Hi, we need a 250 kVA sealed, oil-filled distribution transformer: 10 kV three-phase in, 400 V three-phase plus neutral out. It's for rural utilities and small works that put one in a locked outdoor compound and leave it for decades. Nobody will top up or dry the oil, so it mustn't breathe. With the power off, a local crew should be able to trim the voltage from outside by 5% either way, in 2.5% steps. If one fails, a truck crane has to get the insides out without any cutting.

Keep it within 1,300 mm long, 920 wide and 1,500 high, terminals and rollers included, and under 1,100 kg filled. It rolls on 550 mm gauge rails, lengthwise or crosswise. Customers' cable lugs have 13 mm holes on the 10 kV side and 17 mm on the 400 V side, and the earth lug takes an M12. Slings are two-leg, with up to 60° between the legs. Losses: no more than 600 W idle and 4.24 kW in all at full load. Impedance 4 to 5%, because these run in parallel with older units. IEC 60076 applies: 75 kV impulse and at most 60 K top-oil rise. Sites run from -40 to +40 °C, and every tank gets a 0.23 bar tightness test.

We'll build 1,200 a year, and I'd like the works cost near €5,500. Remember who we are: a tank-welding and coil-winding shop. Our folding line only makes flat panels with all folds the same depth, and the biggest press is 125 tonnes.

**Design reasoning**

**Where the oil goes when it warms**

The hard requirement is a tank that never breathes. I expect about 234 litres of oil. If it is sealed at 30 °C, full load on a 40 °C day warms it by about 55 K on average, so it swells by 234 × 0.00075 × 55 = 9.7 litres. A dead unit at -40 °C shrinks it by 12 litres.

A plain tank with bolted radiators is stiff and needs a gas cushion. To stay at 0.15 bar the cushion must hold 74 litres even if its gas stays cool, since 74/(74 - 9.7) = 1.15. Over a tank plan of 0.34 m² that is 217 mm of extra height. The unit stands 1,337 mm without it, so it would break the 1,500 limit. I fill the tank completely instead and let hollow cooling fins do the breathing: they bulge when warm and draw in when cold.

The fins are 1.2 mm S235 sheet with a 7 mm oil gap, 700 high. I estimate that fins and tank give about 65 litres a bar, so 9.7 litres costs 0.15 bar. Sheet of 1.5 mm would be (1.5/1.2)³ = 1.95 times as stiff and would reach 0.29 bar, above the test pressure.

The tank is oval, 600 straight with ends of R195, because the outer coils are round. A rectangular one would add about 29 litres of oil in its corners. The price is that our folding line can't make round walls. The two long sides come off it with ten 205 mm fins each. Each end is three roll-formed panels. That is 7,200 a year which we can't fold ourselves, so a supplier or a roll-forming line has to be found and priced. Fins of 205 right round the ends would make the tank about 1,400 long, over the 1,300 limit, so the end fins are only 61 deep and stay inside the cover's outline. That gives 24 fins of 205, 4 of 154 and 12 of 61: 8.8 m² of flank, and about 11.5 m² with walls, pan and cover. The rolls can't pinch a fold shut, so a 2 mm plug is welded into each end of each rolled fold.

Thin fins shouldn't carry the tank's weight. Four flat stays, 6 × 45, lead it past them from pan to top band. If all 950 kg hung below the wall at test pressure, each would carry (9.3 + 7.8)/4 = 4.3 kN. That is about 88 MPa where the stay leaves its pad.

**Coils that meet the losses**

I use a three-limb core of 0.3 mm oriented steel, stepped to fill a 160 mm circle. Its gross section is 181 cm², about 174 net. With 900 turns on the middle tap there are 10,000/√3/900 = 6.4 V a turn, which gives 1.66 T.

The cost aim settles the conductor. Copper of equal resistance would weigh about twice as much as aluminium and costs far more per kilo, so both windings are aluminium. The LV coil lies inside: 36 turns of 410 × 0.5 foil, 205 mm², at 1.76 A/mm². The HV coil outside has nine layers of 105 turns in 3.5 × 2.8 wire. Losses come to about 1.4 kW in the LV coils and 1.8 kW in the HV coils. Each winding has an oil duct halfway through.

The gap between the windings sets the impedance. At 13 mm, plus a third of the windings' 25 and 33, the leakage channel is 32 mm wide. That gives about 4.4% reactance, and about 4.6% with the resistance. A hard paper cylinder stands in this gap and is also the former for the HV wire.

**Trimming the voltage through one hole**

Links under a hatch would mean opening the oil. Three separate switches would need three shaft seals. One rotary switch needs one. Each HV winding is broken in its outermost layer, with three leads from each side of the break. A pair of brass rollers bridges two neighbouring contacts out of six. The contacts stand 16° apart on R62, so a phase takes 80° and leaves 40° to the next: 30 mm of oil between contact barrels, and 28 from a roller at an end tap to the next phase. The rollers drop between contacts, which is the detent. A 12 mm stainless spindle with two O-rings leads out through a brass bush. On top, a lock screw enters one of five countersunk holes and pulls the handle onto its tap.

**One crane, two lifts**

A welded cover is cheap, but opening it means grinding. I bolt it instead. The core and coils hang from the cover on four 16 mm hangers, so the same two lugs lift the whole unit or, with the rim undone and the oil lowered, just the insides. A core bolted to the floor would need its leads undone inside the tank first. The hanger nuts are set to each tank's measured depth, and rubber pads under the core feet squeeze from 10 to 8, so the cover always reaches its stop.

With legs 30° off vertical, each lug takes 950 × 9.81/2/0.87 = 5.4 kN; I use 5.5. Ribs 50 deep under the 5 mm S355 cover spread it. I estimate about 130 MPa there in a lift of the whole unit, and 165 when the insides come out alone.

The cover squeezes an 8 mm gasket to 6 against a steel stop bar. Thirty-four M10 bolts, 81 mm apart, pull U-shaped clamps up under the tank's flange. The flange needs no holes, and its edge keeps the clamps from turning.

The HV studs are M12 at 200 pitch, just under 180 in air between nuts. The LV studs are M16. Each LV phase carries 361 A through the cover, so stainless strips join the four LV holes and no closed ring of magnetic steel surrounds a single LV phase.

**Making 1,200 a year**

Blanking the cover would take 3 m of edge × 5 mm × 400 MPa = 6 MN, about 600 tonnes. Our press has 125, so cover, floor and flange are laser-cut, and the lugs along with them. The 40,800 rim clamps a year earn a progressive die, and the gussets and fin plugs are blanked too. Bands are rolled from strip and butt-welded. Flat seals are cut on steel-rule dies. The switch base and rotor are compression-moulded phenolic; pockets and notches in the base hold each contact and its lug. Insulators are porcelain, turned green, glazed and fired, with the bushings' sealing faces ground. Wheels are cast iron, turned. Standard screws, nuts, pins, O-rings and plain weld studs are bought.

**Order of assembly**

The wall panels are welded into a ring while it is open at both ends, then lapped 10 mm over pan and top band. Coils go onto the limbs, then the top yoke is laced in. The tie rods press the coils first, and only then are the top yoke's studs tightened. The core and coils are hung from the fitted-out cover, and risers and leads are bolted up. Everything is dried and lowered into the tank, and the rim is clamped. Oil goes in under vacuum and is drawn off at 30 °C until the fins are flat. Plate and rollers come last.

**What holds, and what the first unit must prove**

- Size: met, 1,140 × 823 × 1,337 against 1,300 × 920 × 1,500, over rating plate rivets and HV studs.
- Mass: not shown. I take 950 kg filled, which is usual at this rating, against 1,100; the parts have to be added up and the unit weighed.
- Rails: gauge met, taken between the rails' inner edges; to be tried on a rail. Wheels stand 550 apart both ways, and the forks rebolt at a quarter turn, flanges inward. Plain wheels would have to be steered, and if the unit strayed, 950 kg would drop off a rail beside the crew. So each wheel has an inner flange, 12 deep, with 5 of play to the rail. The tread reaches 21 over the rail, and with the unit hard to one side 21 - 5 - 2 - 3 = 11 still rests on it, after side play in the forks and the rounded edge. The flange is 100 across and the tread 76, because a 12 mm flange round a 100 tread would hit the base channel when the fork is turned.
- Lugs and earth: met, M12 for 13 mm holes, M16 for 17, and M12 for earth.
- Trimming: met, five taps over ±5%, worked from outside.
- Full-load loss: about 3.2 kW in the coils and at most 0.6 in the core leave 0.4 for leads and stray loss, so 4.24 isn't shown: those have to be worked out, and the total measured.
- Idle loss: to be tested. Roughly 400 kg of core has to stay under 1.5 W/kg. The sheet's grade must be chosen to suit, joints included.
- Impedance: about 4.6% by calculation, too near the limit of 5 to count as met; to be measured. The buyer has to say whether the older units are Yyn0 too.
- Impulse: to be tested.
- Short circuit: not shown. The strength of coils and clamps at 361 A/0.046 = 7.8 kA has to be worked out.
- Top-oil rise: to be tested. I estimate about 60 K, with no margin. A closer sum has to show how much fin surface to add.
- Tightness at 0.23 bar: to be tested. The deep folds probably yield at their surface there. Their lasting set has to be worked out first.
- Hot and cold: to be tested by pressure cycling. Below about -37 °C the deep fins' flanks may touch, so the 7 mm gap must grow for -40.
- Decades outdoors: not shown. The fin roots' fatigue life has to be worked out, and the paint chosen.
- Lifting and repair: no cutting needed; the cover's stress wants a proof lift.
- Cost: not costed; every part has to be priced against €5,500. Aluminium windings, low oil volume and laser-cut plate serve it.

These weak spots stay open. There is no relief valve, so upstream fuses must clear a fault. That can't stay: a small fault may make gas without blowing them until the tank bursts. Safe relief is missed. The cover needs a self-closing relief valve that stays shut in the 0.23 bar test; its setting and flow have to be worked out. The round ends cost 5.6 m of upright seam, all to be leak-tested. The HV bushings sit on three studs, so a four-stud replacement won't drop on; if the buyer keeps such spares, the studs must change. The terminals are bare, so the compound must stay locked.

The model that follows doesn't have the valve yet. Next:

1. Pick the valve and find its place on the cover. Release waits for this.
2. Try the flanged wheels on a rail, lengthwise and crosswise. Release waits for this too.
3. Find a maker for the round panels and ask for prices. The first unit needs six, so it waits for this.
4. Work out the sums left open above. Release waits for them.

design.py (build123d, millimetres) builds the pieces and their assembly, and ends with product, the parts list, where each made piece names the folder of its shop programs. Its other words: bodies: what moves as one, the first standing still; joins: how the copies of a body hold; joints: a tree, each at 0 in the pose drawn; after: joints that move first; holds_by: the pair that keeps a setting, or hand, or load; stops: copies that meet at the end of a range; followers: pushed along until they touch; rolls: how it runs on the floor; springs: their two ends; cables: drawn only; order: each copy with the way it comes from, and how far; show: about six seconds of the product at work; along: threaded on before the wire is fixed; yearly: how many are made in a year; spec: the ratings, loads, sizes and flows of such a product; tools: tool points with their payload; harnesses: wires and cables with their ends, holds and runs, cut to length; fills: oil, gas, sand, potting or vacuum in a vessel, not drawn. Part 1 of 4:

FILE: design.py
"""Hermetic oil-filled distribution transformer: 250 kVA, 10/0.4 kV, Y/Yn-0, oval corrugated tank on rollers."""

from math import cos, pi, radians, sin, sqrt, tan

from build123d import *


# ---------------------------------------------------------------- standard parts
HEX = {5: (8, 3.5, 4.7), 6: (10, 4, 5.2), 8: (13, 5.3, 6.8), 10: (16, 6.4, 8.4), 12: (18, 7.5, 10.8), 16: (24, 10, 14.8)}  # flats, head, nut
WASHER = {12: (13, 24, 2.5), 16: (17, 30, 3)}  # ISO 7089
SMALL_WASHER = {12: (13, 20, 2), 16: (17, 28, 2.5)}  # ISO 7092
LARGE_WASHER = {12: (13, 37, 3)}  # ISO 7093
CONE_WASHER = {8: (8.4, 18, 2), 12: (13, 29, 3), 16: (17, 39, 4)}  # DIN 6796, pressed flat
LOCK_WASHER = {8: (8.1, 14.8, 2), 12: (12.2, 21.1, 2.5), 16: (16.2, 27.4, 3.5)}  # DIN 127, pressed flat
WAVE_WASHER = {5: (5.3, 10, 0.5), 6: (6.4, 12, 0.5), 8: (8.4, 16, 0.5)}  # DIN 137, pressed flat
SOCKET_WASHER = {6: (6.1, 9.9, 1.6)}  # DIN 7980, pressed flat
THIN_NUT_H = {12: 6, 16: 8}  # ISO 4035
SOCKET_HEAD = {6: (10, 5)}  # ISO 4762: head, key
NUT_H, WASHER_T, CONE_T, LOCK_T, WAVE_T = ({d: sizes[2] for d, sizes in table.items()} for table in (HEX, WASHER, CONE_WASHER, LOCK_WASHER, WAVE_WASHER))
CLEAR = {5: 5.5, 6: 6.6, 8: 9, 10: 11, 12: 13.5, 16: 17.5}
FINE_CLEAR = {5: 5.3, 6: 6.4}  # ISO 273, fine: where the screws also locate a piece
PITCH = {5: 0.8, 6: 1, 8: 1.25, 10: 1.5, 12: 1.75, 16: 2, 18: 1.5, 27: 2, 33: 1.5}  # fine from M18
DRILL_POINT, TAP_RUN_OUT = 0.3, 4  # diameters; pitches of core hole beyond a blind thread
DRAFT = 1
DOWEL_GRIP = 0.02  # a dowel's hole is reamed this much under size
RING_LUG_T = 1  # the tongue of a crimped lug
CENTRE_DEPTH, SMALL_CENTRE_DEPTH = 2.5, 1.5
GASKET_T, GASKET_GAP = 5, 4  # flat rubber, free and squeezed
THIN_SEAL_T, THIN_SEAL_GAP = 2, 1.6

# ---------------------------------------------------------------- base and rollers
GAUGE = 550
WHEEL_D, WHEEL_W, WHEEL_HUB_W, AXLE_D, AXLE_HOLE_D = 100, 42, 46, 16, 16.5  # diameter over the flange
WHEEL_TREAD_D, WHEEL_PLAY = 76, 5  # play between flange and rail, whose inner edge lies under the wheel's middle
WHEEL_HUB_D, WHEEL_EDGE_R, AXLE_HEAD_D, AXLE_HEAD_H, AXLE_L, SPLIT_PIN_D = 32, 3, 22, 3, 72, 4
ROLLER_RISE = 94
CHANNEL_W, CHANNEL_H, CHANNEL_T, CHANNEL_L = 80, 40, 5, 670
ANCHOR_D, ANCHOR_PITCH = 14, 630
FORK_W, FORK_L, FORK_T, FORK_BEND_R, FORK_FOOT_Z = 60, 60, 6, 8, 24
AXLE_Z = WHEEL_D / 2
FLOOR_Z = ROLLER_RISE + CHANNEL_H
FORK_Z = FLOOR_Z - CHANNEL_T
SPLIT_PIN_X = FORK_W / 2 + WASHER_T[16] + 2.5

# ---------------------------------------------------------------- tank
TANK_X, TANK_R = 300, 195  # half the straight length; outside radius of the two bands
BAND_T, BAND_SEAM = 5, 0.2
PAN_SEAM_X, TOP_SEAM_X = -162, -27
FLOOR_T, FLOOR_R = 5, 203
STIFFENER_W = 15
WALL_Z, WALL_H, WALL_T, WALL_LAP = 293, 700, 1.2, 10
FIN_GAP, FIN_PITCH, FIN_DEPTH, FIN_COUNT = 7, 60, 205, 10
FIN_RIM, FIN_TIP_R, FIN_PINCH, FIN_PINCH_L = 2, 2, 1.1, 15
FIN_W = FIN_GAP + 2 * WALL_T
WALL_R = TANK_R + WALL_T
CORNER_FIN_ANGLE, FLANK_FIN_ANGLE, END_FIN_STEP = 7, 22.5, 19.5  # angles run from the long side round the end
FLANK_FIN_DEPTH, END_FIN_DEPTH, FOLD_R, FIN_PLUG_T = 154, 61, WALL_T, 2
CORNER_SPAN = 90 - 2 * END_FIN_STEP  # the seam lies between two short fins, which hardly flex
CORNER_FOLDS = ((CORNER_FIN_ANGLE, FIN_DEPTH), (FLANK_FIN_ANGLE, FLANK_FIN_DEPTH), (CORNER_SPAN - END_FIN_STEP / 2, END_FIN_DEPTH))
END_SPAN, END_FOLDS = 4 * END_FIN_STEP, [((k + 0.5) * END_FIN_STEP, END_FIN_DEPTH) for k in range(4)]
BEAD_ANGLES, BEAD_H, BEAD_R, BEAD_SLOPE = (12, 29), 1.5, 2.5, 30  # rolled beads run unbroken from end to end, where the lap welds fill them
ROD_D, ROD_BEND_R, ROD_SEAT, ROD_INSET = 8, 14, 10, 7
ROD_END_IN = 14  # behind the flank fin's rounded tip, with room for a fillet all round
ROD_OFF = ROD_D / 2 - 0.04  # the weld sinks it into the fin tips
ROD_Y = WALL_R + FIN_DEPTH + ROD_OFF
STAY_X, STAY_T, STAY_DEPTH = 240, 6, 45
PAD_W, PAD_H, PAD_T, PAD_ZS = 58, 36, 4, (256, 1022)
FLANGE_R, FLANGE_T = 232, 5
LOOP_D, LOOP_R, LOOP_SPLAY, LOOP_REACH, LOOP_PITCH, LOOP_ANGLE = 10, 16, 6, 297, 44, 52.5
LOOP_LEG = LOOP_REACH - TANK_R - LOOP_R - LOOP_D / 2
LOOP_STRUT = (LOOP_LEG + (LOOP_R - LOOP_D / 2) * sin(radians(LOOP_SPLAY))) / cos(radians(LOOP_SPLAY))
DRAIN_Z, DRAIN_THREAD, DRAIN_BOSS_D, DRAIN_BOSS_L, DRAIN_HOLE_D, DRAIN_PLUG_L = 192, 27, 40, 18, 36, 18
PLUG_COLLAR_D, PLUG_COLLAR_H, PLUG_FLATS, PLUG_HEAD_H, SEAL_WIRE_D, SEAL_WIRE_Z = 38, 3, 32, 14, 3, 9
DRAIN_SPIGOT_D, DRAIN_SEAT_D, PLUG_NECK_D, PLUG_NECK_L = DRAIN_HOLE_D - 0.4, 35, 24, 4
EARTH_ANGLE, EARTH_Z, EARTH_TAB, EARTH_TAB_T, EARTH_HOLE_OUT = 33, 194, 38, 4, 27
HOLDER_W, HOLDER_H, HOLDER_T = 144, 103, 2
PLATE_W, PLATE_H, PLATE_T, RIVET_D, RIVET_INSET = 142, 82, 1, 3, 6
SEAL_EYE_T, SEAL_EYE_OUT, SEAL_EYE_UP = 4, 8, 27

# ---------------------------------------------------------------- cover
COVER_Z, COVER_T, COVER_R = 1068, 5, 270  # its top face; half its width
RIM_BOLT_R, RIM_BOLTS, RIM_NUT_H = 250, 34, 8  # 12 N m on each bolt seats the cover on its stop
RIM_GASKET_RS, RIM_GASKET_T, RIM_GASKET_GAP = (218, 226), 8, 6  # right over the clamps' toes
STOP_R, STOP_LEG = RIM_GASKET_RS[0] - RIM_GASKET_GAP / 2 - 0.5, 295
LINK_W, LINK_T, LINK_END, LINK_HOLE_D, LINK_STUD_YS, LINK_STUD_L = 40, 2, 12, 10, (254, 214), 16
RIM_TOE_Y, RIM_NOTCH_W, RIM_NOTCH_R = FLANGE_R + 0.5 - RIM_BOLT_R, HEX[10][0] + 0.4, 1.5
RIM_HEEL_Y, RIM_DRAW = 9, 1.5  # inside its heel a clamp stands clear of the cover, so that it can always draw further
RIM_CLAMP_T, RIM_CLAMP_W, RIM_CLAMP_H, RIM_CLAMP_OUT, RIM_CLAMP_IN, RIM_NUT_DOWN = 3, 17, 29, 19, 34, 22
LUG_X, LUG_T, LUG_EYE_D, LUG_EYE_Z, LUG_R, LUG_FOOT = 355, 8, 40, 40, 36, 80
LUG_PAD_L, LUG_PAD_W, LUG_PAD_T = 130, 40, 5
LUG_RIB_H, CROSS_RIB_L, CROSS_RIB_PITCH, WELD_RELIEF = 50, 128, 165, 8
FILLER_AT, FILLER_D, FILLER_BORE, FILLER_H = (371, -128), 57, 45, 26
FILLER_POST_R, FILLER_POST_D, FILLER_TURN, FILLER_CAP_D, FILLER_CAP_T, EAR_R = 40, 14, 25, 64, 12, 13
FILLER_THREAD_L = 16
POCKET_AT, POCKET_D, POCKET_UP, POCKET_CAP_L = (441, -85), 18, 38, 19
POCKET_DOWN, POCKET_BORE, POCKET_DEPTH, POCKET_THREAD_L = 90, 12, 120, 22
LEVEL_AT, LEVEL_D, LEVEL_UP, LEVEL_NUT_L = (339, -71), 33, 16, 18  # clear of a hook in the lug beside it
LEVEL_BORE, LEVEL_DOWN, LEVEL_VENT_D, LEVEL_VENT_DOWN = 22, 110, 6, 16
SIGHT_D, SIGHT_H, SIGHT_WALL, SIGHT_FLANGE_T = 28, 68, 2, 3
FLOAT_D, FLOAT_H, FLOAT_STEM_D, FLOAT_TRAVEL, FLOAT_STOP_D = 20, 45, 4, 60, 3  # without oil the marker sinks into the nut
FLOAT_SEAT, MARKER_D, MARKER_T = 8, 16, 3

PAN_Z = FLOOR_Z + FLOOR_T
WALL_TOP = WALL_Z + WALL_H
CEILING_Z = COVER_Z - COVER_T
FLANGE_Z = CEILING_Z - RIM_GASKET_GAP - FLANGE_T
TOP_BAND_Z = WALL_TOP - WALL_LAP
LUG_Z = COVER_Z + LUG_PAD_T
FILLER_POST_H = FILLER_H + GASKET_GAP
ROD_ZS = (WALL_Z + ROD_INSET, WALL_TOP - ROD_INSET)
PLATE_Z = ROD_ZS[1] + 2 - HOLDER_H + PLATE_H / 2
SIGHT_Z = COVER_Z + LEVEL_UP + THIN_SEAL_GAP
FLOAT_STOP_Z = COVER_Z - LEVEL_DOWN + 5
FLOAT_Z = FLOAT_STOP_Z + FLOAT_STOP_D / 2 + FLOAT_TRAVEL
FLOAT_STEM_Z = FLOAT_Z + FLOAT_H - FLOAT_SEAT
FLOAT_STEM_L = SIGHT_Z + SIGHT_H - SIGHT_WALL - FLOAT_STEM_Z
LINK_LINE = [(y, z - CEILING_Z - LINK_T / 2) for y, z in ((LINK_STUD_YS[0] + LINK_END, CEILING_Z), (FLANGE_R + 4, CEILING_Z),
                                                          (FLANGE_R + 4, FLANGE_Z), (LINK_STUD_YS[1] - LINK_END, FLANGE_Z))]

# ---------------------------------------------------------------- bushings
HV_MIDDLE_X, HV_PITCH, HV_Y, HV_TIP_Z = -42, 200, 140, 1337
HV_HOLE_D, HV_STUD_CIRCLE = 74, 123  # tank hole and stud circle of the 250 A class, with three M8 studs
HV_FOOT_D, HV_FOOT_H, HV_BODY_D, HV_SHED_D, HV_H = 100, 22, 68, 125, 174
HV_TAIL, HV_BORE, HV_KEY_D, HV_KEY_L, HV_KEYWAY, SHED_HOLLOW = 70, 20, 4, 32, (6, 12), 10
HV_THREADS, LV_THREADS = (32, 76), (26, 82)  # length at the inner and the outer end of a stud
HV_CAP_H, HV_PLATE_D, HV_PLATE_T, HV_JAW_W, HV_DISC_T, HV_CLAMP_STUD_D, HV_CLAMP_STUD_L = 24, 116, 10, 72, 5, 12, 50
HV_CLAMP_THREAD_L, M8_BLANK_D = 20, 7.2  # a rolled thread stops short of the shoulder
HV_DRAW = 2.5  # left between a stud's shoulder and the clamp plate, for a low foot and for retightening
LV_PITCH, LV_Y, LV_TIP_Z = 150, -120, 1242
LV_HOLE_D, LV_FOOT_D, LV_H, LV_CAP_H = 45, 68, 70, 27
LV_SPIGOT_D, LV_SPIGOT_L, LV_INNER_H, LV_SOCKET_DEPTH, LV_BORE = 42, 22, 36, 15, 18
LV_KEY_L, LV_KEY_W, LV_KEY_H, LV_KEY_R, LV_KEY_BORE = 40, 25, 15, 1, 16.1
LV_KEYWAY_W, LV_KEYWAY_DEPTH, LV_KEYWAY_R = 26.5, 7, 1.5
SLIT_W, ROOT_GAP = 6, 0.2
SEAL_T, SEAL_GAP, SEAL_EDGE_R = 10, 8, 0.5  # stud seal, free and squeezed
HV_SEAL_DS, HV_SEAT_D, LV_SEAL_DS, LV_SEAT_D = (10.5, 23), 28, (14, 25), 30  # each seal is stretched onto its stud
CAP_SKIRT, CAP_WASHER_T = 3, 1  # a cap laps over its insulator, and keeps rain and sun off the seal
RISER_T, RISER_FOIL_T, RISER_HOLE_D, RISER_BEND_R = 4, 0.2, 17, 10
BOW_Y, BOW_DOWNS = -50, (25, 50)  # from its stud a riser bows forward, and slants back between these depths

HV_XS = [HV_MIDDLE_X + k * HV_PITCH for k in (-1, 0, 1)]
LV_XS = [k * LV_PITCH for k in (-1.5, -0.5, 0.5, 1.5)]  # c, b, a, neutral
FOOT_Z = COVER_Z + GASKET_GAP
HV_CAP_Z = FOOT_Z + HV_H - CAP_SKIRT
HV_NUT_Z = HV_CAP_Z + HV_CAP_H + SMALL_WASHER[12][2]
HV_PLATE_Z = FOOT_Z + HV_FOOT_H + THIN_SEAL_GAP
HV_SHOULDER_H = round(HV_PLATE_Z - COVER_Z - HV_DRAW)
HV_DISC_Z = FOOT_Z - HV_TAIL - HV_DISC_T
HV_KEY_Z = FOOT_Z - HV_TAIL + 8
HV_STUD_Z = round(HV_DISC_Z - 2 * NUT_H[12] - 5)
LV_CAP_Z = FOOT_Z + LV_H - CAP_SKIRT
LV_NUT_Z = LV_CAP_Z + LV_CAP_H + SMALL_WASHER[16][2]
LV_INNER_Z = CEILING_Z - THIN_SEAL_GAP - LV_INNER_H
RISER_Z = LV_INNER_Z + LV_KEYWAY_DEPTH - LV_KEY_H
LV_SPRING_Z = RISER_Z - RISER_T - CONE_T[16]
LV_STUD_Z = round(RISER_Z - 28)
HV_STUD_L, LV_STUD_L = HV_TIP_Z - HV_STUD_Z, LV_TIP_Z - LV_STUD_Z

# ---------------------------------------------------------------- tap switch, worked by hand with the unit dead
TAP_AT, TAP_STEP, TAP_POSITIONS = (36, 0), 16, 5
HANDLE_L, HANDLE_W, HANDLE_H, HANDLE_HUB_D, HANDLE_HUB_H, HANDLE_CORNER_R, HANDLE_CHAMFER = 66, 20, 34, 19, 13, 2, 1
DIAL_D, DIAL_T, DIAL_SCREW_R, LOCK_R, LOCK_L, LOCK_TURNS, PEG_D = 68, 5, 19, 27, 50, 6, 5
LOCK_HOLE_D, LOCK_SINK_D, PEG_SLOT_W, TICK_R, TICK_L, TICK_W, TICK_DEPTH = 5.3, 7.2, 5.2, 19, 5, 1, 0.3
LOCK_COLLAR_D, LOCK_TIP_D, LOCK_TIP_L, LOCK_POINT_L, LOCK_SLOT, M6_NECK = 8, 5, 4.5, 2.2, (1, 2), (4.6, 2)
LOCK_GUIDE_D, LOCK_GUIDE_L, LOCK_THREAD_L, PEG_L, PEG_DEPTH = 8.1, 16, 9, 28, 13
BOSS_D, BOSS_UP, BOSS_HOLE_D, BOSS_DOWN = 62, 5, 56, 23
SPINDLE_D, SPINDLE_PLAY, SPINDLE_END_L, SPINDLE_STUB_L, CROSS_PIN_D, SPINDLE_SEAT_L = 12, 0.06, 28, 17, 4, 30
ORING_D, ORING_CORD, ORING_GROOVE_D, ORING_GROOVE_W, ORING_DEPTHS = 8.5, 2, 8.6, 2.7, (8, 17)  # greased, and squeezed 15%
BASE_D, BASE_H, BASE_T, BASE_WALL, BASE_SCREW_R = 150, 37, 7, 4, 18
BASE_SCREW_ANGLES, BASE_SCREW_DEPTH, DIAL_SCREW_DEPTH = (30, 150, 270), 15, 11
CONTACT_R, CONTACT_D, CONTACT_H, CONTACT_HOLE_D, CONTACT_THREAD_L = 62, 12, 25, 6.1, 11
CONTACT_FLATS, CONTACT_KEY_H, CONTACT_KEY_PLAY = 13, 3, 0.15  # a contact's hexagon lies in a pocket of the base
COMB_R, COMB_T, COMB_H, COMB_NOTCH_W, COMB_NOTCH_H, COMB_RIB_R, COMB_RIB_T = 72.4, 4, 31, 6.4, 9, 60, 2.8
GLAND_SEAT_D, GLAND_GAP, GLAND_COLLAR_D, GLAND_NECK_D, GLAND_NECK_H, SKIRT_GAP = 16, 0.1, 18, 15, 5, 0.5
ROTOR_R, ROTOR_T, ROTOR_ARM_W, ROTOR_STEM_D, ROTOR_WEB, ROTOR_SEAT_L = 42, 11, 13, 24, 12, 19
ROLL_D, ROLL_T, ROLL_CHAMFER, ROLL_PIN_D, ROLL_PIN_L, ROLL_DOWN, ROLL_TRAVEL = 24, 4, 0.5, 3, 20, 3, 1.8  # the contact rollers
PLUNGER_D, PLUNGER_PLAY, PLUNGER_L, PLUNGER_EYE, PLUNGER_EYE_D, PLUNGER_CHAMFER = 7, 0.15, 21, 16, 3.1, 0.3
ROLL_FLOAT = 1  # each way across the plunger
SPRING_D, SPRING_WIRE, SPRING_COILS, SPRING_L, SPRING_FREE_L = 6.3, 0.9, 5, 12, 14.3
PHASE_ANGLES = (210, 90, 330)  # middle of each phase's six contacts

TAP_THROW = TAP_STEP * (TAP_POSITIONS - 1) / 2
TAP_ANGLES = [k * TAP_STEP - TAP_THROW - 90 for k in range(TAP_POSITIONS)]
DIAL_Z = COVER_Z + BOSS_UP
HANDLE_Z = DIAL_Z + DIAL_T + 0.3
LOCK_THREAD_Z = HANDLE_HUB_H + LOCK_GUIDE_L
LOCK_COLLAR_H = HANDLE_Z + LOCK_THREAD_Z - DIAL_Z - DIAL_T - LOCK_TURNS
BOSS_Z = COVER_Z - BOSS_DOWN
BASE_Z = BOSS_Z - BASE_H
CONTACT_Z = BASE_Z - CONTACT_H
PLUNGER_Z = BASE_Z - ROLL_DOWN - ROLL_PIN_L / 2
ROTOR_Z = PLUNGER_Z - ROTOR_T / 2
ROTOR_TOP = BOSS_Z - 0.5
CROSS_PIN_ZS = (ROTOR_TOP - 10, HANDLE_Z + 20)
BRIDGE_R = CONTACT_R * cos(radians(TAP_STEP / 2)) - sqrt(((ROLL_D + CONTACT_D) / 2) ** 2 - (CONTACT_R * sin(radians(TAP_STEP / 2))) ** 2)
PLUNGER_R = BRIDGE_R - PLUNGER_EYE
SPRING_R = PLUNGER_R - SPRING_L
BARREL_L = ROTOR_R - SPRING_R
CONTACT_SHANK = BASE_T + 8
JOURNAL_L = HANDLE_Z - ROTOR_TOP
GROOVE_ZS = [DIAL_Z - depth - ROTOR_TOP - ORING_GROOVE_W / 2 for depth in ORING_DEPTHS]
CONTACT_ANGLES = [middle + (k - TAP_POSITIONS / 2) * TAP_STEP for middle in PHASE_ANGLES for k in range(TAP_POSITIONS + 1)]

# ---------------------------------------------------------------- core, coils and leads
PACKETS = ((150, 55), (135, 85), (115, 111), (90, 132), (60, 148))  # sheet width, stack over both sides
LIMB_PITCH, WINDOW_H = 316, 460
CORE_FOOT_X, CORE_FOOT_W, CORE_FOOT_L, CORE_FOOT_T, FOOT_BOLT_D, FOOT_BOLT_L = 300, 60, 320, 12, 16, 20
CORE_PAD_T = 6  # under the bottom yoke only: over the top yoke the same height stays free, for the clamps to follow the coils down
FOOT_PAD_DS, FOOT_PAD_T, FOOT_PAD_GAP, FOOT_PAD_Y = (32, 50), 10, 8, 70
LOCATOR_Y, LOCATOR_D, LOCATOR_H, LOCATOR_CONE_H, LOCATOR_HOLE_D, LOCATOR_SINK_D = 135, 20, 38, 12, 22, 32
BEAM_L, BEAM_H, BEAM_W, BEAM_T, BEAM_HOLE_OUT, LINER_T = 864, 120, 45, 5, 27, 2
GUSSET_W, GUSSET_H, GUSSET_NOSE, GUSSET_PITCH = 38, 70, 8, 45
CROSS_STUD_X, CROSS_STUD_L, TIE_ROD_L = 408, 210, 590  # 6 kN (20 N m) on each end stud, 10 kN (25 N m) on each rod
YOKE_STUD_L, YOKE_STUD_OUT, YOKE_HOLE_W = 210, 3, 17  # the middle stud, drawn up first, to 12 kN (30 N m)
STUD_SLEEVE_DS, STUD_SLEEVE_PLAY, STUD_DISC_DS, STUD_DISC_T = (13, 16), 2, (16.5, 44), 3  # the nuts squeeze the yoke, and never the sleeve
LINER_L, LINER_H = 700, 106
HANGER_D, HANGER_L, HANGER_THREAD_L, HANGER_CHAMFER, HANGER_HOLE_D, STRAP_T = 16, 170, 80, 1.5, 19, 6
COIL_H, COIL_R, COLLAR_H = 420, 154, 15
START_NOTCH_W, START_NOTCH_R, LEAD_NOTCH_W, LEAD_NOTCH_R = 24, 131, 80, 144  # ways out for the HV winding's start, and for its taps and finish
WRAP_T, LV_RS, BARRIER_RS, HV_RS = 1, (82, 107), (112.1, 115), (120.1, 153)
LV_DUCT_RS, HV_DUCT_RS, CROSSOVER_W = (92.5, 96.6), (132.9, 137), 56  # a cooling duct halfway through each winding
SHEET_T, LV_TURNS, LV_FOIL = 0.3, 36, (410, 0.5)
HV_TURNS, SECTION_TURNS, HV_WIRE, HV_LAYER_T, BREAK_H = 945, 52, (3.5, 2.8), 3.2, 10  # 900 turns on the middle tap
HV_AMPS, LV_AMPS, VOLTS_A_TURN, HZ = 14.4, 361, 6.415, 50
STRIP_W, STRIP_T, COOLING_STRIP_T, STRIPS = 6, 5, 4, 24  # so close that a turn wound over them sinks 0.8 at most in between
TANK_BARRIER_T, TANK_BARRIER_SPAN, TANK_STRIPS, TANK_STRIP_STEP = 3, 150, 5, 35
WEDGE_W, WEDGE_T = 25, 6
LEAD_SHIELD_W, LEAD_SHIELD_T, LEAD_SHIELD_UP = 56, 1, 45
SETTLE = 3  # the phase barriers are this much short, so that the yoke rests on the limbs alone
BLOCK_X, BLOCK_W, BLOCK_IN, BLOCK_OUT = 60, 30, 68, 147
SCREEN_W, SCREEN_T, SCREEN_STRIP_W, SHIELD_L = 170, 2, 20, 160
BAR_W, BAR_T, BAR_BEND_R, BAR_BEAD = 40, 6, 9, 6
START_Y, START_JOG, NEUTRAL_UP = -79, 36, 125  # inner end of the foil
FINISH_Y, FINISH_JOG, PHASE_UP = -106, 16, 175  # outer end of the foil
CLEAT_L, CLEAT_H, CLEAT_T, CLEAT_UP, CLEAT_BOLT_X, CLEAT_BOLT_L = 100, 30, 12, 80, 32, 65
RAIL_L, RAIL_H, RAIL_T, RAIL_UP, RAIL_PITCH, RAIL_STUD_X = 790, 30, 16, 90, 60, 375
OIL_GAP = 30  # from a 10 kV lead to earthed steel
SPACER_D, SPACER_BORE, RAIL_STUD_L = 18, 12, 85
TOP_RAIL_L, TOP_RAIL_H, TOP_RAIL_STUD_X, TOP_RAIL_STUD_L = 450, 40, 200, 55
BOND_W, BOND_T, BOND_Y, BOND_DEPTH, STRIP_BEND_R = 24, 0.5, -20, 70, 2

YOKE_H, CORE_Y = PACKETS[0][0], PACKETS[-1][1] / 2
LIMB_XS = (-LIMB_PITCH, 0, LIMB_PITCH)
CORE_FOOT_Z = PAN_Z + FOOT_PAD_GAP
BEAM_Z = CORE_FOOT_Z + CORE_FOOT_T
YOKE_PITCH = WINDOW_H + YOKE_H
CORE_Z = BEAM_Z + CORE_PAD_T + YOKE_H + WINDOW_H / 2  # middle of the windows
BEAM_TOP = 2 * CORE_Z - BEAM_Z
BEAM_Y = CORE_Y + LINER_T
BEAM_HOLE_Y = BEAM_Y + BEAM_HOLE_OUT
BEAM_ZS = (BEAM_Z + BEAM_H / 2, BEAM_TOP - BEAM_H / 2)
CROSS_STUD_IN = CORE_PAD_T + (YOKE_H - BEAM_H) / 2  # from the middle of a clamp to that of its yoke
COIL_Z, COIL_TOP = CORE_Z - COIL_H / 2, CORE_Z + COIL_H / 2
HV_COIL_H = COIL_H - 2 * COLLAR_H
SECTION_R, SECTION_H = HV_RS[1] - HV_LAYER_T, (HV_COIL_H - BREAK_H) / 2
BLOCK_H = COIL_Z - BEAM_Z - BEAM_H
CLEAT_Z, NEUTRAL_Z, PHASE_Z = COIL_TOP + CLEAT_UP, COIL_TOP + NEUTRAL_UP, COIL_TOP + PHASE_UP
CLEAT_PITCH = CLEAT_T + BAR_T
START_OUT_Y = -BEAM_Y - BEAM_W - CLEAT_T - BAR_T / 2
FINISH_OUT_Y = START_OUT_Y - CLEAT_PITCH
RAIL_Y = BEAM_Y + BEAM_W + OIL_GAP - RAIL_T
RAIL_ZS = (COIL_TOP + RAIL_UP, COIL_TOP + RAIL_UP + RAIL_PITCH)
SCREEN_STRIP_T = (LIMB_PITCH - SCREEN_T) / 2 - COIL_R
TANK_BARRIER_R = COIL_R + STRIP_T + 0.05
SHORT_BAR_L = LV_XS[0] - LIMB_XS[0] + BAR_W
LONG_BAR_L = LIMB_XS[2] - LV_XS[2] + BAR_W
SPACER_L = RAIL_Y - BEAM_Y - BEAM_T
STUD_SLEEVE_L = 2 * (BEAM_Y + BEAM_T) + STUD_DISC_T - STUD_SLEEVE_PLAY
BOND_X = -LIMB_PITCH / 2
BOND_LINE = [(-15, BOND_T / 2), (BEAM_HOLE_Y + BOND_Y, BOND_T / 2), (BEAM_HOLE_Y + BOND_Y, -CORE_PAD_T - BOND_DEPTH)]
START_LINE, FINISH_LINE = ([(y, 0), (y, COIL_H + jog), (out_y, COIL_H + jog), (out_y, COIL_H + up + BAR_W / 2)]
                           for y, out_y, jog, up in ((START_Y, START_OUT_Y, START_JOG, NEUTRAL_UP), (FINISH_Y, FINISH_OUT_Y, FINISH_JOG, PHASE_UP)))
PHASE_RISER_LINE, NEUTRAL_RISER_LINE = (
    [(BAR_W / 2, -RISER_T / 2), (BOW_Y, -RISER_T / 2), (BOW_Y, -BOW_DOWNS[0]),
     *[(lead_y - (BAR_T - RISER_T) / 2 - LV_Y, z) for z in (-BOW_DOWNS[1], bolt_z - RISER_Z - BAR_W / 2)]]
    for lead_y, bolt_z in ((FINISH_OUT_Y, PHASE_Z), (START_OUT_Y, NEUTRAL_Z)))

UP = (Align.CENTER, Align.CENTER, Align.MIN)
DOWN = (Align.CENTER, Align.CENTER, Align.MAX)
SIDES, THIRDS = (-1, 1), (0, 120, 240)


# ---------------------------------------------------------------- shared sketches and shapes
def polar(radius, angle):
    return [radius * cos(radians(angle)), radius * sin(radians(angle))]


def outline(corners, plane=Plane.XZ):
    """A polygon whose corners are (u, v), or (u, v, radius) where rounded."""
    with BuildSketch(plane) as sketch:
        with BuildLine():
            Polyline([corner[:2] for corner in corners], close=True)
        make_face()
        for u, v, radius in (corner for corner in corners if len(corner) == 3):
            fillet(sketch.vertices().sort_by_distance((u, v, 0))[0], radius)
    return sketch.sketch


def bent_section(middle_line, thickness, radius, plane):
    """The edge view of a bent strip, from its middle line and inside radius."""
    with BuildSketch(plane) as sketch:
        with BuildLine():
            FilletPolyline(middle_line, radius=radius + thickness / 2)
        trace(line_width=thickness)
    return sketch.sketch


def oval_ring(inner_r, outer_r):
    with BuildSketch() as sketch:
        SlotCenterToCenter(2 * TANK_X, 2 * outer_r)
        SlotCenterToCenter(2 * TANK_X, 2 * inner_r, mode=Mode.SUBTRACT)
    return sketch.sketch


def octagon(reach):
    """A plate with cut corners whose eight edges touch the oval of that radius."""
    with BuildSketch() as sketch:
        Rectangle(2 * (TANK_X + reach), 2 * reach)
        chamfer(sketch.vertices(), round(reach * (2 - sqrt(2))))
        fillet(sketch.vertices(), 5)
    return sketch.sketch


def three_ears(body_r, hole_r, ear_r, hole_d):
    """A round flange that runs out into three bolt ears."""
    spread = (body_r - ear_r) / hole_r
    across = sqrt(1 - spread**2)
    root, tip = (body_r * spread, body_r * across), (hole_r + ear_r * spread, ear_r * across)
    with BuildSketch() as sketch:
        Circle(body_r)
        with PolarLocations(0, 3):
            Polygon((root[0], -root[1]), (tip[0], -tip[1]), tip, root, align=None)
        with PolarLocations(hole_r, 3):
            Circle(ear_r)
            Circle(hole_d / 2, mode=Mode.SUBTRACT)
    return sketch.sketch


def ring(bore, outside, height):
    with BuildPart() as part:
        with BuildSketch():
            Circle(outside / 2)
            Circle(bore / 2, mode=Mode.SUBTRACT)
        extrude(amount=height)
    return part.part


def slab(length, width, height):
    with BuildPart() as part:
        Box(length, width, height)
    return part.part


def drilled(d, depth):
    """The room of a blind hole under the origin, with the drill's point."""
    with BuildPart(mode=Mode.PRIVATE) as part:
        revolve(outline([(0, 0), (d / 2, 0), (d / 2, -depth), (0, -depth - DRILL_POINT * d)]), Axis.Z)
    return part.part


def tapped(d, depth):
    """The room of a blind thread under the origin, with its core hole."""
    with BuildPart(mode=Mode.PRIVATE) as part:
        Cylinder(d / 2, depth, align=DOWN)
        add(drilled(d - PITCH[d], depth + TAP_RUN_OUT * PITCH[d]))
    return part.part


def centre_hole(z, depth=CENTRE_DEPTH):
    """The 60 degree seat of the lathe's centre, in an upper end at z."""
    return outline([(0, z), (depth * tan(radians(30)), z), (0, z - depth)])


def lean(height):
    """How far a moulded wall draws in over its height."""
    return height * tan(radians(DRAFT))


# ---------------------------------------------------------------- bought parts
def hexagon(flats, height):
    corner = flats / sqrt(3)
    cut = (corner - flats / 2) * 0.8
    with BuildPart() as part:
        with BuildSketch():
            RegularPolygon(flats / 2, 6, major_radius=False)
        extrude(amount=height)
        revolve(outline([(0, 0), (flats / 2 - 0.1, 0), (corner + 0.1, cut), (corner + 0.1, height - cut), (flats / 2 - 0.1, height), (0, height)]), Axis.Z, mode=Mode.INTERSECT)
    return part.part


def make_bolt(d, length):
    with BuildPart() as part:
        Cylinder(d / 2, length, align=DOWN)
        chamfer(part.edges().sort_by(Axis.Z)[0], 0.6)
        add(hexagon(*HEX[d][:2]))
    return part.part


def make_nut(d, heights=NUT_H):
    with BuildPart() as part:
        add(hexagon(HEX[d][0], heights[d]))
        Hole(d / 2)
    return part.part


def make_square_nut():
    with BuildPart() as part:
        Box(HEX[10][0], HEX[10][0], RIM_NUT_H, align=UP)
        Hole(5)
    return part.part


def make_spring_pin(d, length, light=False):
    """Drawn nearly as fitted and without its slit; free, it is about a tenth larger than its hole"""
    return ring((0.75 if light else 0.6) * d, d + 0.06, length)


def make_dowel(d, length):
    with BuildPart() as part:
        Cylinder(d / 2, length, align=UP)
        chamfer(part.edges().filter_by(GeomType.CIRCLE), d / 10)
    return part.part


def make_washer(d, table=WASHER):
    return ring(*table[d])


def make_pin(d, length):
    """Studs and threaded rod."""
    with BuildPart() as part:
        Cylinder(d / 2, length, align=DOWN)
        chamfer(part.edges().filter_by(GeomType.CIRCLE), 0.6)
    return part.part


def make_weld_stud(d, length, collar=(1.5, 2.5)):
    """With the collar that the weld leaves at its foot."""
    r, (wide, high) = d / 2, collar
    with BuildPart() as part:
        revolve(outline([(0, 0), (r + wide, 0), (r + wide, high, high / 3), (r, high), (r, length - 0.6), (r - 0.6, length), (0, length)]), Axis.Z)
    return part.part


def make_socket_screw(d, length):
    head, key = SOCKET_HEAD[d]
    with BuildPart() as part:
        Cylinder(d / 2, length, align=DOWN)
        Cylinder(head / 2, d, align=UP)
        with BuildSketch(part.faces().sort_by(Axis.Z)[-1]):
            RegularPolygon(key / 2, 6, major_radius=False)
        extrude(amount=-0.65 * key, mode=Mode.SUBTRACT)
    return part.part


def make_rivet():
    grip, r = PLATE_T + HOLDER_T, RIVET_D / 2
    with BuildPart() as part:
        revolve(outline([(0, 1.8), (2.6, 1.8, 1.7), (2.6, 0), (r, 0), (r, -grip), (2.6, -grip), (2.6, -grip - 1.8, 1.7), (0, -grip - 1.8)]), Axis.Z)
    return part.part


def make_split_pin():
    """As fitted, with its two legs spread under the axle."""
    with BuildPart() as part:
        Cylinder(1.85, AXLE_D + 4)
        with Locations(Pos(0, 0, AXLE_D / 2 + 4.5) * Rot(0, 90, 0)):
            Cylinder(3.8, 3.8)
            Cylinder(1.9, 3.8, mode=Mode.SUBTRACT)
        extrude(bent_section([(-7, -AXLE_D / 2 - 7), (0, -AXLE_D / 2 - 1), (7, -AXLE_D / 2 - 7)], 1.8, 1, Plane.YZ), amount=1.9, both=True)
    return part.part


def make_oring():
    with BuildPart() as part:
        Torus((ORING_D + ORING_CORD) / 2, ORING_CORD / 2)
    return part.part


# ---------------------------------------------------------------- base and rollers
def make_base_channel():
    x, z = (CHANNEL_W - CHANNEL_T) / 2, -CHANNEL_T / 2
    with BuildPart() as part:
        extrude(bent_section([(-x, -CHANNEL_H), (-x, z), (x, z), (x, -CHANNEL_H)], CHANNEL_T, CHANNEL_T, Plane.XZ), amount=CHANNEL_L / 2, both=True)
        with GridLocations(0, GAUGE, 1, 2):
            Hole(CLEAR[12] / 2)
        with GridLocations(0, ANCHOR_PITCH, 1, 2):
            Hole(ANCHOR_D / 2)
    return part.part


def make_fork():
    """Fits into the channel either way round, for crosswise or lengthwise travel."""
    x, z, foot = (FORK_W - FORK_T) / 2, -FORK_T / 2, FORK_FOOT_Z - FORK_Z
    with BuildPart() as part:
        extrude(bent_section([(-x, foot), (-x, z), (x, z), (x, foot)], FORK_T, FORK_BEND_R, Plane.XZ), amount=FORK_L / 2, both=True)
        Hole(CLEAR[12] / 2)
        with Locations(Pos(0, 0, AXLE_Z - FORK_Z) * Rot(0, 90, 0)):
            Hole(AXLE_HOLE_D / 2)
    return part.part


def wheel_dish():
    """The cast recess in a wheel's side, from hub to rim."""
    r, rim = WHEEL_TREAD_D / 2, WHEEL_W / 2
    return [(WHEEL_HUB_D / 2, WHEEL_HUB_W / 2), (WHEEL_HUB_D / 2 + 2, rim - 5, 3), (r - 13, rim - 5, 3), (r - 11, rim)]


def make_wheel():
    """Its flange, at -z, runs inside the rail."""
    tread, flange, rim = WHEEL_TREAD_D / 2, WHEEL_D / 2, WHEEL_W / 2
    side = [(AXLE_D / 2, WHEEL_HUB_W / 2 - 1), (AXLE_D / 2 + 1, WHEEL_HUB_W / 2), *wheel_dish()]
    running = [(tread, rim, WHEEL_EDGE_R), (tread, -WHEEL_PLAY, WHEEL_EDGE_R), (flange, -WHEEL_PLAY - 3, WHEEL_EDGE_R), (flange, -rim, WHEEL_EDGE_R)]
    with BuildPart() as part:
        revolve(outline(side + running + [(u, -v, *radius) for u, v, *radius in reversed(side)]), Axis.Z)
    return part.part


def make_axle():
    """Origin under the head."""
    r, head = (AXLE_D - 0.2) / 2, AXLE_HEAD_D / 2
    with BuildPart() as part:
        revolve(outline([(0, -AXLE_HEAD_H), (head - 1, -AXLE_HEAD_H), (head, 1 - AXLE_HEAD_H), (head, 0), (r, 0), (r, AXLE_L - 1.5), (r - 1.5, AXLE_L), (0, AXLE_L)]), Axis.Z)
        revolve(centre_hole(AXLE_L), Axis.Z, mode=Mode.SUBTRACT)
        with Locations(Pos(0, 0, FORK_W / 2 + SPLIT_PIN_X) * Rot(0, 90, 0)):
            Hole(SPLIT_PIN_D / 2)
    return part.part


# ---------------------------------------------------------------- tank
def make_floor():
    with BuildPart() as part:
        extrude(octagon(FLOOR_R), amount=FLOOR_T)
    return part.part


def band(height, seam_x):
    """A strip rolled to the oval and butt-welded in front. The walls lap over it all round."""
    with BuildPart() as part:
        extrude(oval_ring(TANK_R - BAND_T, TANK_R), amount=height)
        with Locations((seam_x, -TANK_R, 0)):
            Box(BAND_SEAM, 3 * BAND_T, height, align=UP, mode=Mode.SUBTRACT)
    return part.part


def make_pan_band():
    with BuildPart() as part:
        add(band(WALL_Z + WALL_LAP - PAN_Z, PAN_SEAM_X))
        with Locations(Pos(0, -TANK_R, DRAIN_Z - PAN_Z) * Rot(90, 0, 0)):
            Hole(DRAIN_HOLE_D / 2, BAND_T)
    return part.part


def make_pan_stiffener():
    """Inside each straight side, just under the fins: the oil's pressure would bow the pan and strain their roots"""
    return slab(2 * TANK_X, STIFFENER_W, STIFFENER_W)


def make_top_band():
    return band(FLANGE_Z - TOP_BAND_Z, TOP_SEAM_X)


def make_flange():
    with BuildPart() as part:
        extrude(oval_ring(TANK_R - BAND_T, FLANGE_R), amount=FLANGE_T)
    return part.part


def make_gasket_stop():
    """Square bar on the flange: the cover seats on it, and the gasket lies round it, where a vacuum can't draw it in"""
    with BuildPart() as part:
        with BuildLine() as path:
            Line((-STOP_LEG, -STOP_R), (0, -STOP_R))
            JernArc((0, -STOP_R), (1, 0), STOP_R, 180)
            Line((0, STOP_R), (-STOP_LEG, STOP_R))
        with BuildSketch(Plane((-STOP_LEG, -STOP_R, 0), x_dir=(0, 1, 0), z_dir=(1, 0, 0))):
            Rectangle(RIM_GASKET_GAP, RIM_GASKET_GAP)
        sweep(path=path.line)
    return part.part


def fold(width, height, depth, tip_r=0):
    """One fin, or the room in it. Its ends are only drawn in, not pinched to an edge and clipped"""
    x, z = width / 2, height / 2
    flank = [(x - FIN_PINCH, -z), (x, FIN_PINCH_L - z), (x, z - FIN_PINCH_L), (x - FIN_PINCH, z)]
    with BuildPart() as part:
        extrude(outline(flank + [(-u, -v) for u, v in flank]), amount=depth, dir=(0, 1, 0))
        if tip_r:
            extrude(outline([(-x, 0), (x, 0), (x, depth, tip_r), (-x, depth, tip_r)], Plane.XY), amount=height, both=True, mode=Mode.INTERSECT)
    return part.part


def make_side_wall():
    """Its hollow fins point to +y; origin in the middle of its lower inside edge."""
    height = WALL_H - 2 * FIN_RIM
    with BuildPart() as part:
        Box(2 * TANK_X, WALL_T, WALL_H, align=(Align.CENTER, Align.MIN, Align.MIN))
        fin = fold(FIN_W, height, FIN_DEPTH + WALL_T, FIN_TIP_R)
        room = fold(FIN_GAP, height - 2 * WALL_T, FIN_DEPTH)
        with Locations((0, 0, WALL_H / 2)), GridLocations(FIN_PITCH, 0, FIN_COUNT, 1):
            add(fin)
            add(room, mode=Mode.SUBTRACT)
    return part.part


def finned_circle(folds, beads, out):
    """All that lies within a round wall's inner face (out = 0) or its outer face (out = WALL_T)."""
    radius, half, foot = TANK_R + out, FIN_GAP / 2 + out, TANK_R - WALL_T
    crest = TANK_R + BEAD_H - BEAD_R + (BEAD_R + out) / cos(radians(BEAD_SLOPE))
    spread = (crest - foot) / tan(radians(BEAD_SLOPE))
    with BuildSketch(mode=Mode.PRIVATE) as sketch:
        Circle(radius)
        for angle, depth in folds:
            add(outline([(foot, -half), (radius + depth, -half, FOLD_R + out), (radius + depth, half, FOLD_R + out), (foot, half)], Plane.XY), rotation=angle)
        for angle in beads:
            add(outline([(foot, -spread), (crest, 0, BEAD_R + out), (foot, spread)], Plane.XY), rotation=angle)
        fillet([root for root in sketch.vertices() if Vector(root).length < radius + 0.1 and abs(root.Y) > 1], FOLD_R + WALL_T - out)
    return sketch.sketch


def sector(span):
    return outline([(0, 0), (3 * TANK_R, 0), tuple(polar(3 * TANK_R, span))], Plane.XY)


def round_wall(span, folds, beads=()):
    """One sheet of a round end. Origin on the end's axis at half height; it starts on +x.
    The corrugator folds only flat walls of one depth, so these panels are roll-formed"""
    with BuildPart() as part:
        with BuildSketch():
            add(finned_circle(folds, beads, WALL_T))
            add(finned_circle(folds, beads, 0), mode=Mode.SUBTRACT)
            add(sector(span), mode=Mode.INTERSECT)
        extrude(amount=WALL_H / 2, both=True)
    return part.part


def make_corner_wall():
    return round_wall(CORNER_SPAN, CORNER_FOLDS, BEAD_ANGLES)


def make_end_wall():
    return round_wall(END_SPAN, END_FOLDS)


def make_fin_plug(depth):
    """Lies flush in the end of a rolled fold, which the rolls can't pinch; one weld melts both edges onto it"""
    half = FIN_GAP / 2
    with BuildPart() as part:
        extrude(outline([(0, -half), (depth, -half, FOLD_R), (depth, half, FOLD_R), (0, half)], Plane.XY), amount=FIN_PLUG_T / 2, both=True)
    return part.part


def rod_corners():
    """The fin rod runs over the side wall's tips, turns back on a short seat on the corner fin, and butts on the flank fin just behind its tip"""

    def at_fin(angle, reach, along):
        turn = radians(angle)
        return TANK_X + reach * sin(turn) + along * cos(turn), reach * cos(turn) - along * sin(turn) - ROD_Y

    corner, flank = (CORNER_FIN_ANGLE, ROD_Y), (FLANK_FIN_ANGLE, WALL_R + FLANK_FIN_DEPTH - ROD_END_IN)
    first_bend = at_fin(*corner, 0)[1] / sin(radians(CORNER_FIN_ANGLE))
    half = [at_fin(*corner, first_bend), at_fin(*corner, ROD_SEAT), at_fin(*flank, -FIN_W / 2 - ROD_SEAT), at_fin(*flank, -FIN_W / 2)]
    return [(-x, y) for x, y in reversed(half)] + half


def make_fin_rod():
    with BuildPart() as part:
        with BuildLine() as path:
            FilletPolyline(rod_corners(), radius=ROD_BEND_R)
        with BuildSketch(Plane(path.wire() @ 0, z_dir=path.wire() % 0)):
            Circle(ROD_D / 2)
        sweep(path=path.wire())
    return part.part


def make_stay_pad():
    with BuildPart() as part:
        with BuildSketch(Plane.XZ):
            RectangleRounded(PAD_W, PAD_H, 3)
        extrude(amount=-PAD_T)
    return part.part


def make_stay():
    """Carries the pan's weight up to the top band, past the thin wall."""
    length = PAD_ZS[1] - PAD_ZS[0] + 24
    with BuildPart() as part:
        extrude(outline([(0, 0), (8, 0), (STAY_DEPTH, STAY_DEPTH, 5), (STAY_DEPTH, length - STAY_DEPTH, 5), (8, length), (0, length)], Plane.YZ), amount=STAY_T / 2, both=True)
    return part.part


def make_loop():
    """A tie-down hairpin whose lower leg slopes down to the tank; origin at the end of its upper leg."""
    with BuildPart() as part:
        with BuildLine(Plane.YZ) as path:
            Line((0, 0), (LOOP_LEG, 0))
            bow = JernArc((LOOP_LEG, 0), (1, 0), LOOP_R, LOOP_SPLAY - 180)
            Line(bow @ 1, bow @ 1 + (bow % 1) * LOOP_STRUT)
        with BuildSketch(Plane.XZ):
            Circle(LOOP_D / 2)
        sweep(path=path.line)
    return part.part


def make_locator():
    """Enters a hole in the active part's foot"""
    with BuildPart() as part:
        revolve(outline([(0, 0), (LOCATOR_D / 2, 0), (LOCATOR_D / 2, LOCATOR_H - LOCATOR_CONE_H), (4, LOCATOR_H), (0, LOCATOR_H)]), Axis.Z)
    return part.part


def make_drain_boss():
    """The plug seats on its rim, and the seal lies in the recess."""
    with BuildPart() as part:
        Cylinder(DRAIN_BOSS_D / 2, DRAIN_BOSS_L, align=UP)
        chamfer(part.edges().sort_by(Axis.Z)[-1], 0.5)
        Cylinder(DRAIN_SPIGOT_D / 2, BAND_T, align=DOWN)
        with Locations((0, 0, DRAIN_BOSS_L)):
            CounterBoreHole(DRAIN_THREAD / 2, DRAIN_SEAT_D / 2, THIN_SEAL_GAP)
    return part.part


def make_drain_seal():
    return ring(DRAIN_THREAD + 0.5, DRAIN_SEAT_D - 1, THIN_SEAL_T)

def make_drain_plug():
    r, neck, collar = DRAIN_THREAD / 2, PLUG_NECK_D / 2, PLUG_COLLAR_D / 2
    with BuildPart() as part:
        revolve(outline([(0, -DRAIN_PLUG_L), (neck, -DRAIN_PLUG_L), (r, r - neck - DRAIN_PLUG_L), (r, -PLUG_NECK_L), (neck, -PLUG_NECK_L), (neck, 0),
                         (collar, 0), (collar, PLUG_HEAD_H - 2), (PLUG_FLATS / 2 - 0.5, PLUG_HEAD_H), (0, PLUG_HEAD_H)]), Axis.Z)
        with BuildSketch(Plane.XY.offset(PLUG_COLLAR_H)):
            Circle(PLUG_COLLAR_D)
            RegularPolygon(PLUG_FLATS / 2, 6, major_radius=False, rotation=30, mode=Mode.SUBTRACT)
        extrude(amount=PLUG_HEAD_H, mode=Mode.SUBTRACT)
        with Locations(Pos(0, 0, SEAL_WIRE_Z) * Rot(0, 90, 0)):
            Hole(SEAL_WIRE_D / 2)
    return part.part


def make_seal_eye():
    """Takes the wire of a tamper seal."""
    with BuildPart() as part:
        extrude(outline([(-7, 0), (7, 0), (7, 15, 6), (-7, 15, 6)]), amount=SEAL_EYE_T / 2, both=True)
        with Locations(Pos(0, 0, SEAL_EYE_OUT) * Rot(90, 0, 0)):
            Hole(2.5)
    return part.part


def make_earth_tab():
    half = EARTH_TAB / 2
    with BuildPart() as part:
        extrude(outline([(0, -half), (EARTH_HOLE_OUT + half, -half, 5), (EARTH_HOLE_OUT + half, half, 5), (0, half)], Plane.YZ), amount=EARTH_TAB_T / 2, both=True)
        with Locations(Pos(0, EARTH_HOLE_OUT, 0) * Rot(0, 90, 0)):
            Hole(CLEAR[12] / 2)
    return part.part


def rivet_places():
    return [Pos(sx * (PLATE_W / 2 - RIVET_INSET), sy * (PLATE_H / 2 - RIVET_INSET)) for sx in SIDES for sy in SIDES]


def make_plate_holder():
    with BuildPart() as part:
        with BuildSketch():
            with Locations((0, (HOLDER_H - PLATE_H) / 2 - 1)):
                RectangleRounded(HOLDER_W, HOLDER_H, 2)
            with Locations(rivet_places()):
                Circle(RIVET_D / 2 + 0.2, mode=Mode.SUBTRACT)
        extrude(amount=HOLDER_T)
    return part.part


def make_rating_plate():
    with BuildPart() as part:
        with BuildSketch():
            RectangleRounded(PLATE_W, PLATE_H, 2)
            with Locations(rivet_places()):
                Circle(RIVET_D / 2 + 0.1, mode=Mode.SUBTRACT)
        extrude(amount=PLATE_T)
    return part.part


# ---------------------------------------------------------------- cover and its fittings
def rim_places():
    """The rim bolts, evenly spaced round the oval, each with +y pointing outward."""
    step = (4 * TANK_X + 2 * pi * RIM_BOLT_R) / RIM_BOLTS
    first = 0.5 - round(TANK_X / step)
    half = []
    for run in ((first + k) * step for k in range(RIM_BOLTS // 2)):
        turn = max(run - TANK_X, 0) / RIM_BOLT_R * 180 / pi
        half.append(Pos(min(run, TANK_X), 0) * Rot(0, 0, -turn) * Pos(0, RIM_BOLT_R))
    return [Rot(0, 0, angle) * place for angle in (0, 180) for place in half]


def make_cover():
    with BuildPart() as part:
        extrude(octagon(COVER_R), amount=COVER_T)
        with Locations(rim_places()):
            Hole(CLEAR[10] / 2)
        with Locations([(x, HV_Y) for x in HV_XS]):
            Hole(HV_HOLE_D / 2)
        with Locations([(x, LV_Y) for x in LV_XS]):
            Hole(LV_HOLE_D / 2)
        with Locations((0, LV_Y)):
            Box(LV_XS[-1] - LV_XS[0], SLIT_W + ROOT_GAP, COVER_T, align=UP, mode=Mode.SUBTRACT)
        with Locations(FILLER_AT):
            Hole(FILLER_BORE / 2)
        for place, d in ((TAP_AT, BOSS_HOLE_D), (POCKET_AT, POCKET_D), (LEVEL_AT, LEVEL_D)):
            with Locations(place):
                Hole(d / 2 + ROOT_GAP)
    return part.part


def make_cover_insert():
    """Non-magnetic, welded flush into the slit between two LV holes: no steel ring closes round a single phase"""
    with BuildPart() as part:
        Box(LV_PITCH, SLIT_W, COVER_T, align=UP)
        with GridLocations(LV_PITCH, 0, 2, 1):
            Hole(LV_HOLE_D / 2)
    return part.part


def make_cover_gasket():
    with BuildPart() as part:
        extrude(oval_ring(*RIM_GASKET_RS), amount=RIM_GASKET_T)
    return part.part


def rim_clamp_side():
    """A clamp seen from the side. The corners of its notches are relieved, so that nut and flange can lie close."""
    toe_z = FLANGE_Z - CEILING_Z
    with BuildSketch(mode=Mode.PRIVATE) as sketch:
        Polygon((-RIM_CLAMP_IN, -RIM_CLAMP_H), (RIM_CLAMP_OUT, -RIM_CLAMP_H), (RIM_CLAMP_OUT, 0), (RIM_HEEL_Y, 0), (RIM_HEEL_Y - 2 * RIM_DRAW, -RIM_DRAW),
                (RIM_TOE_Y, -RIM_DRAW), (RIM_TOE_Y, toe_z), (-RIM_CLAMP_IN, toe_z), align=None)
        with Locations((0, -RIM_CLAMP_H)):
            Rectangle(RIM_NOTCH_W, 2 * (RIM_CLAMP_H - RIM_NUT_DOWN), mode=Mode.SUBTRACT)
        with Locations((RIM_TOE_Y - RIM_NOTCH_R, toe_z), *[(side * (RIM_NOTCH_W / 2 - RIM_NOTCH_R), -RIM_NUT_DOWN) for side in SIDES]):
            Circle(RIM_NOTCH_R, mode=Mode.SUBTRACT)
    return sketch.sketch


def make_rim_clamp():
    """A U round the bolt, its heel on the cover and its toes under the flange. The flange's edge keeps it from turning, and its notches the nut."""
    x, y, side = (RIM_CLAMP_W - RIM_CLAMP_T) / 2, RIM_CLAMP_OUT - RIM_CLAMP_T / 2, rim_clamp_side()
    with BuildPart() as part:
        extrude(bent_section([(-x, -RIM_CLAMP_IN), (-x, y), (x, y), (x, -RIM_CLAMP_IN)], RIM_CLAMP_T, RIM_CLAMP_T, Plane.XY), amount=RIM_CLAMP_H, dir=(0, 0, -1))
        extrude(Plane.YZ * side, amount=RIM_CLAMP_W, both=True, mode=Mode.INTERSECT)
    return part.part


def make_earth_link():
    """Bonds the cover to the tank across the gasket, at the back"""
    with BuildPart() as part:
        extrude(bent_section(LINK_LINE, LINK_T, STRIP_BEND_R, Plane.YZ), amount=LINK_W / 2, both=True)
        with Locations([(0, y) for y in LINK_STUD_YS]):
            Hole(LINK_HOLE_D / 2)
    return part.part
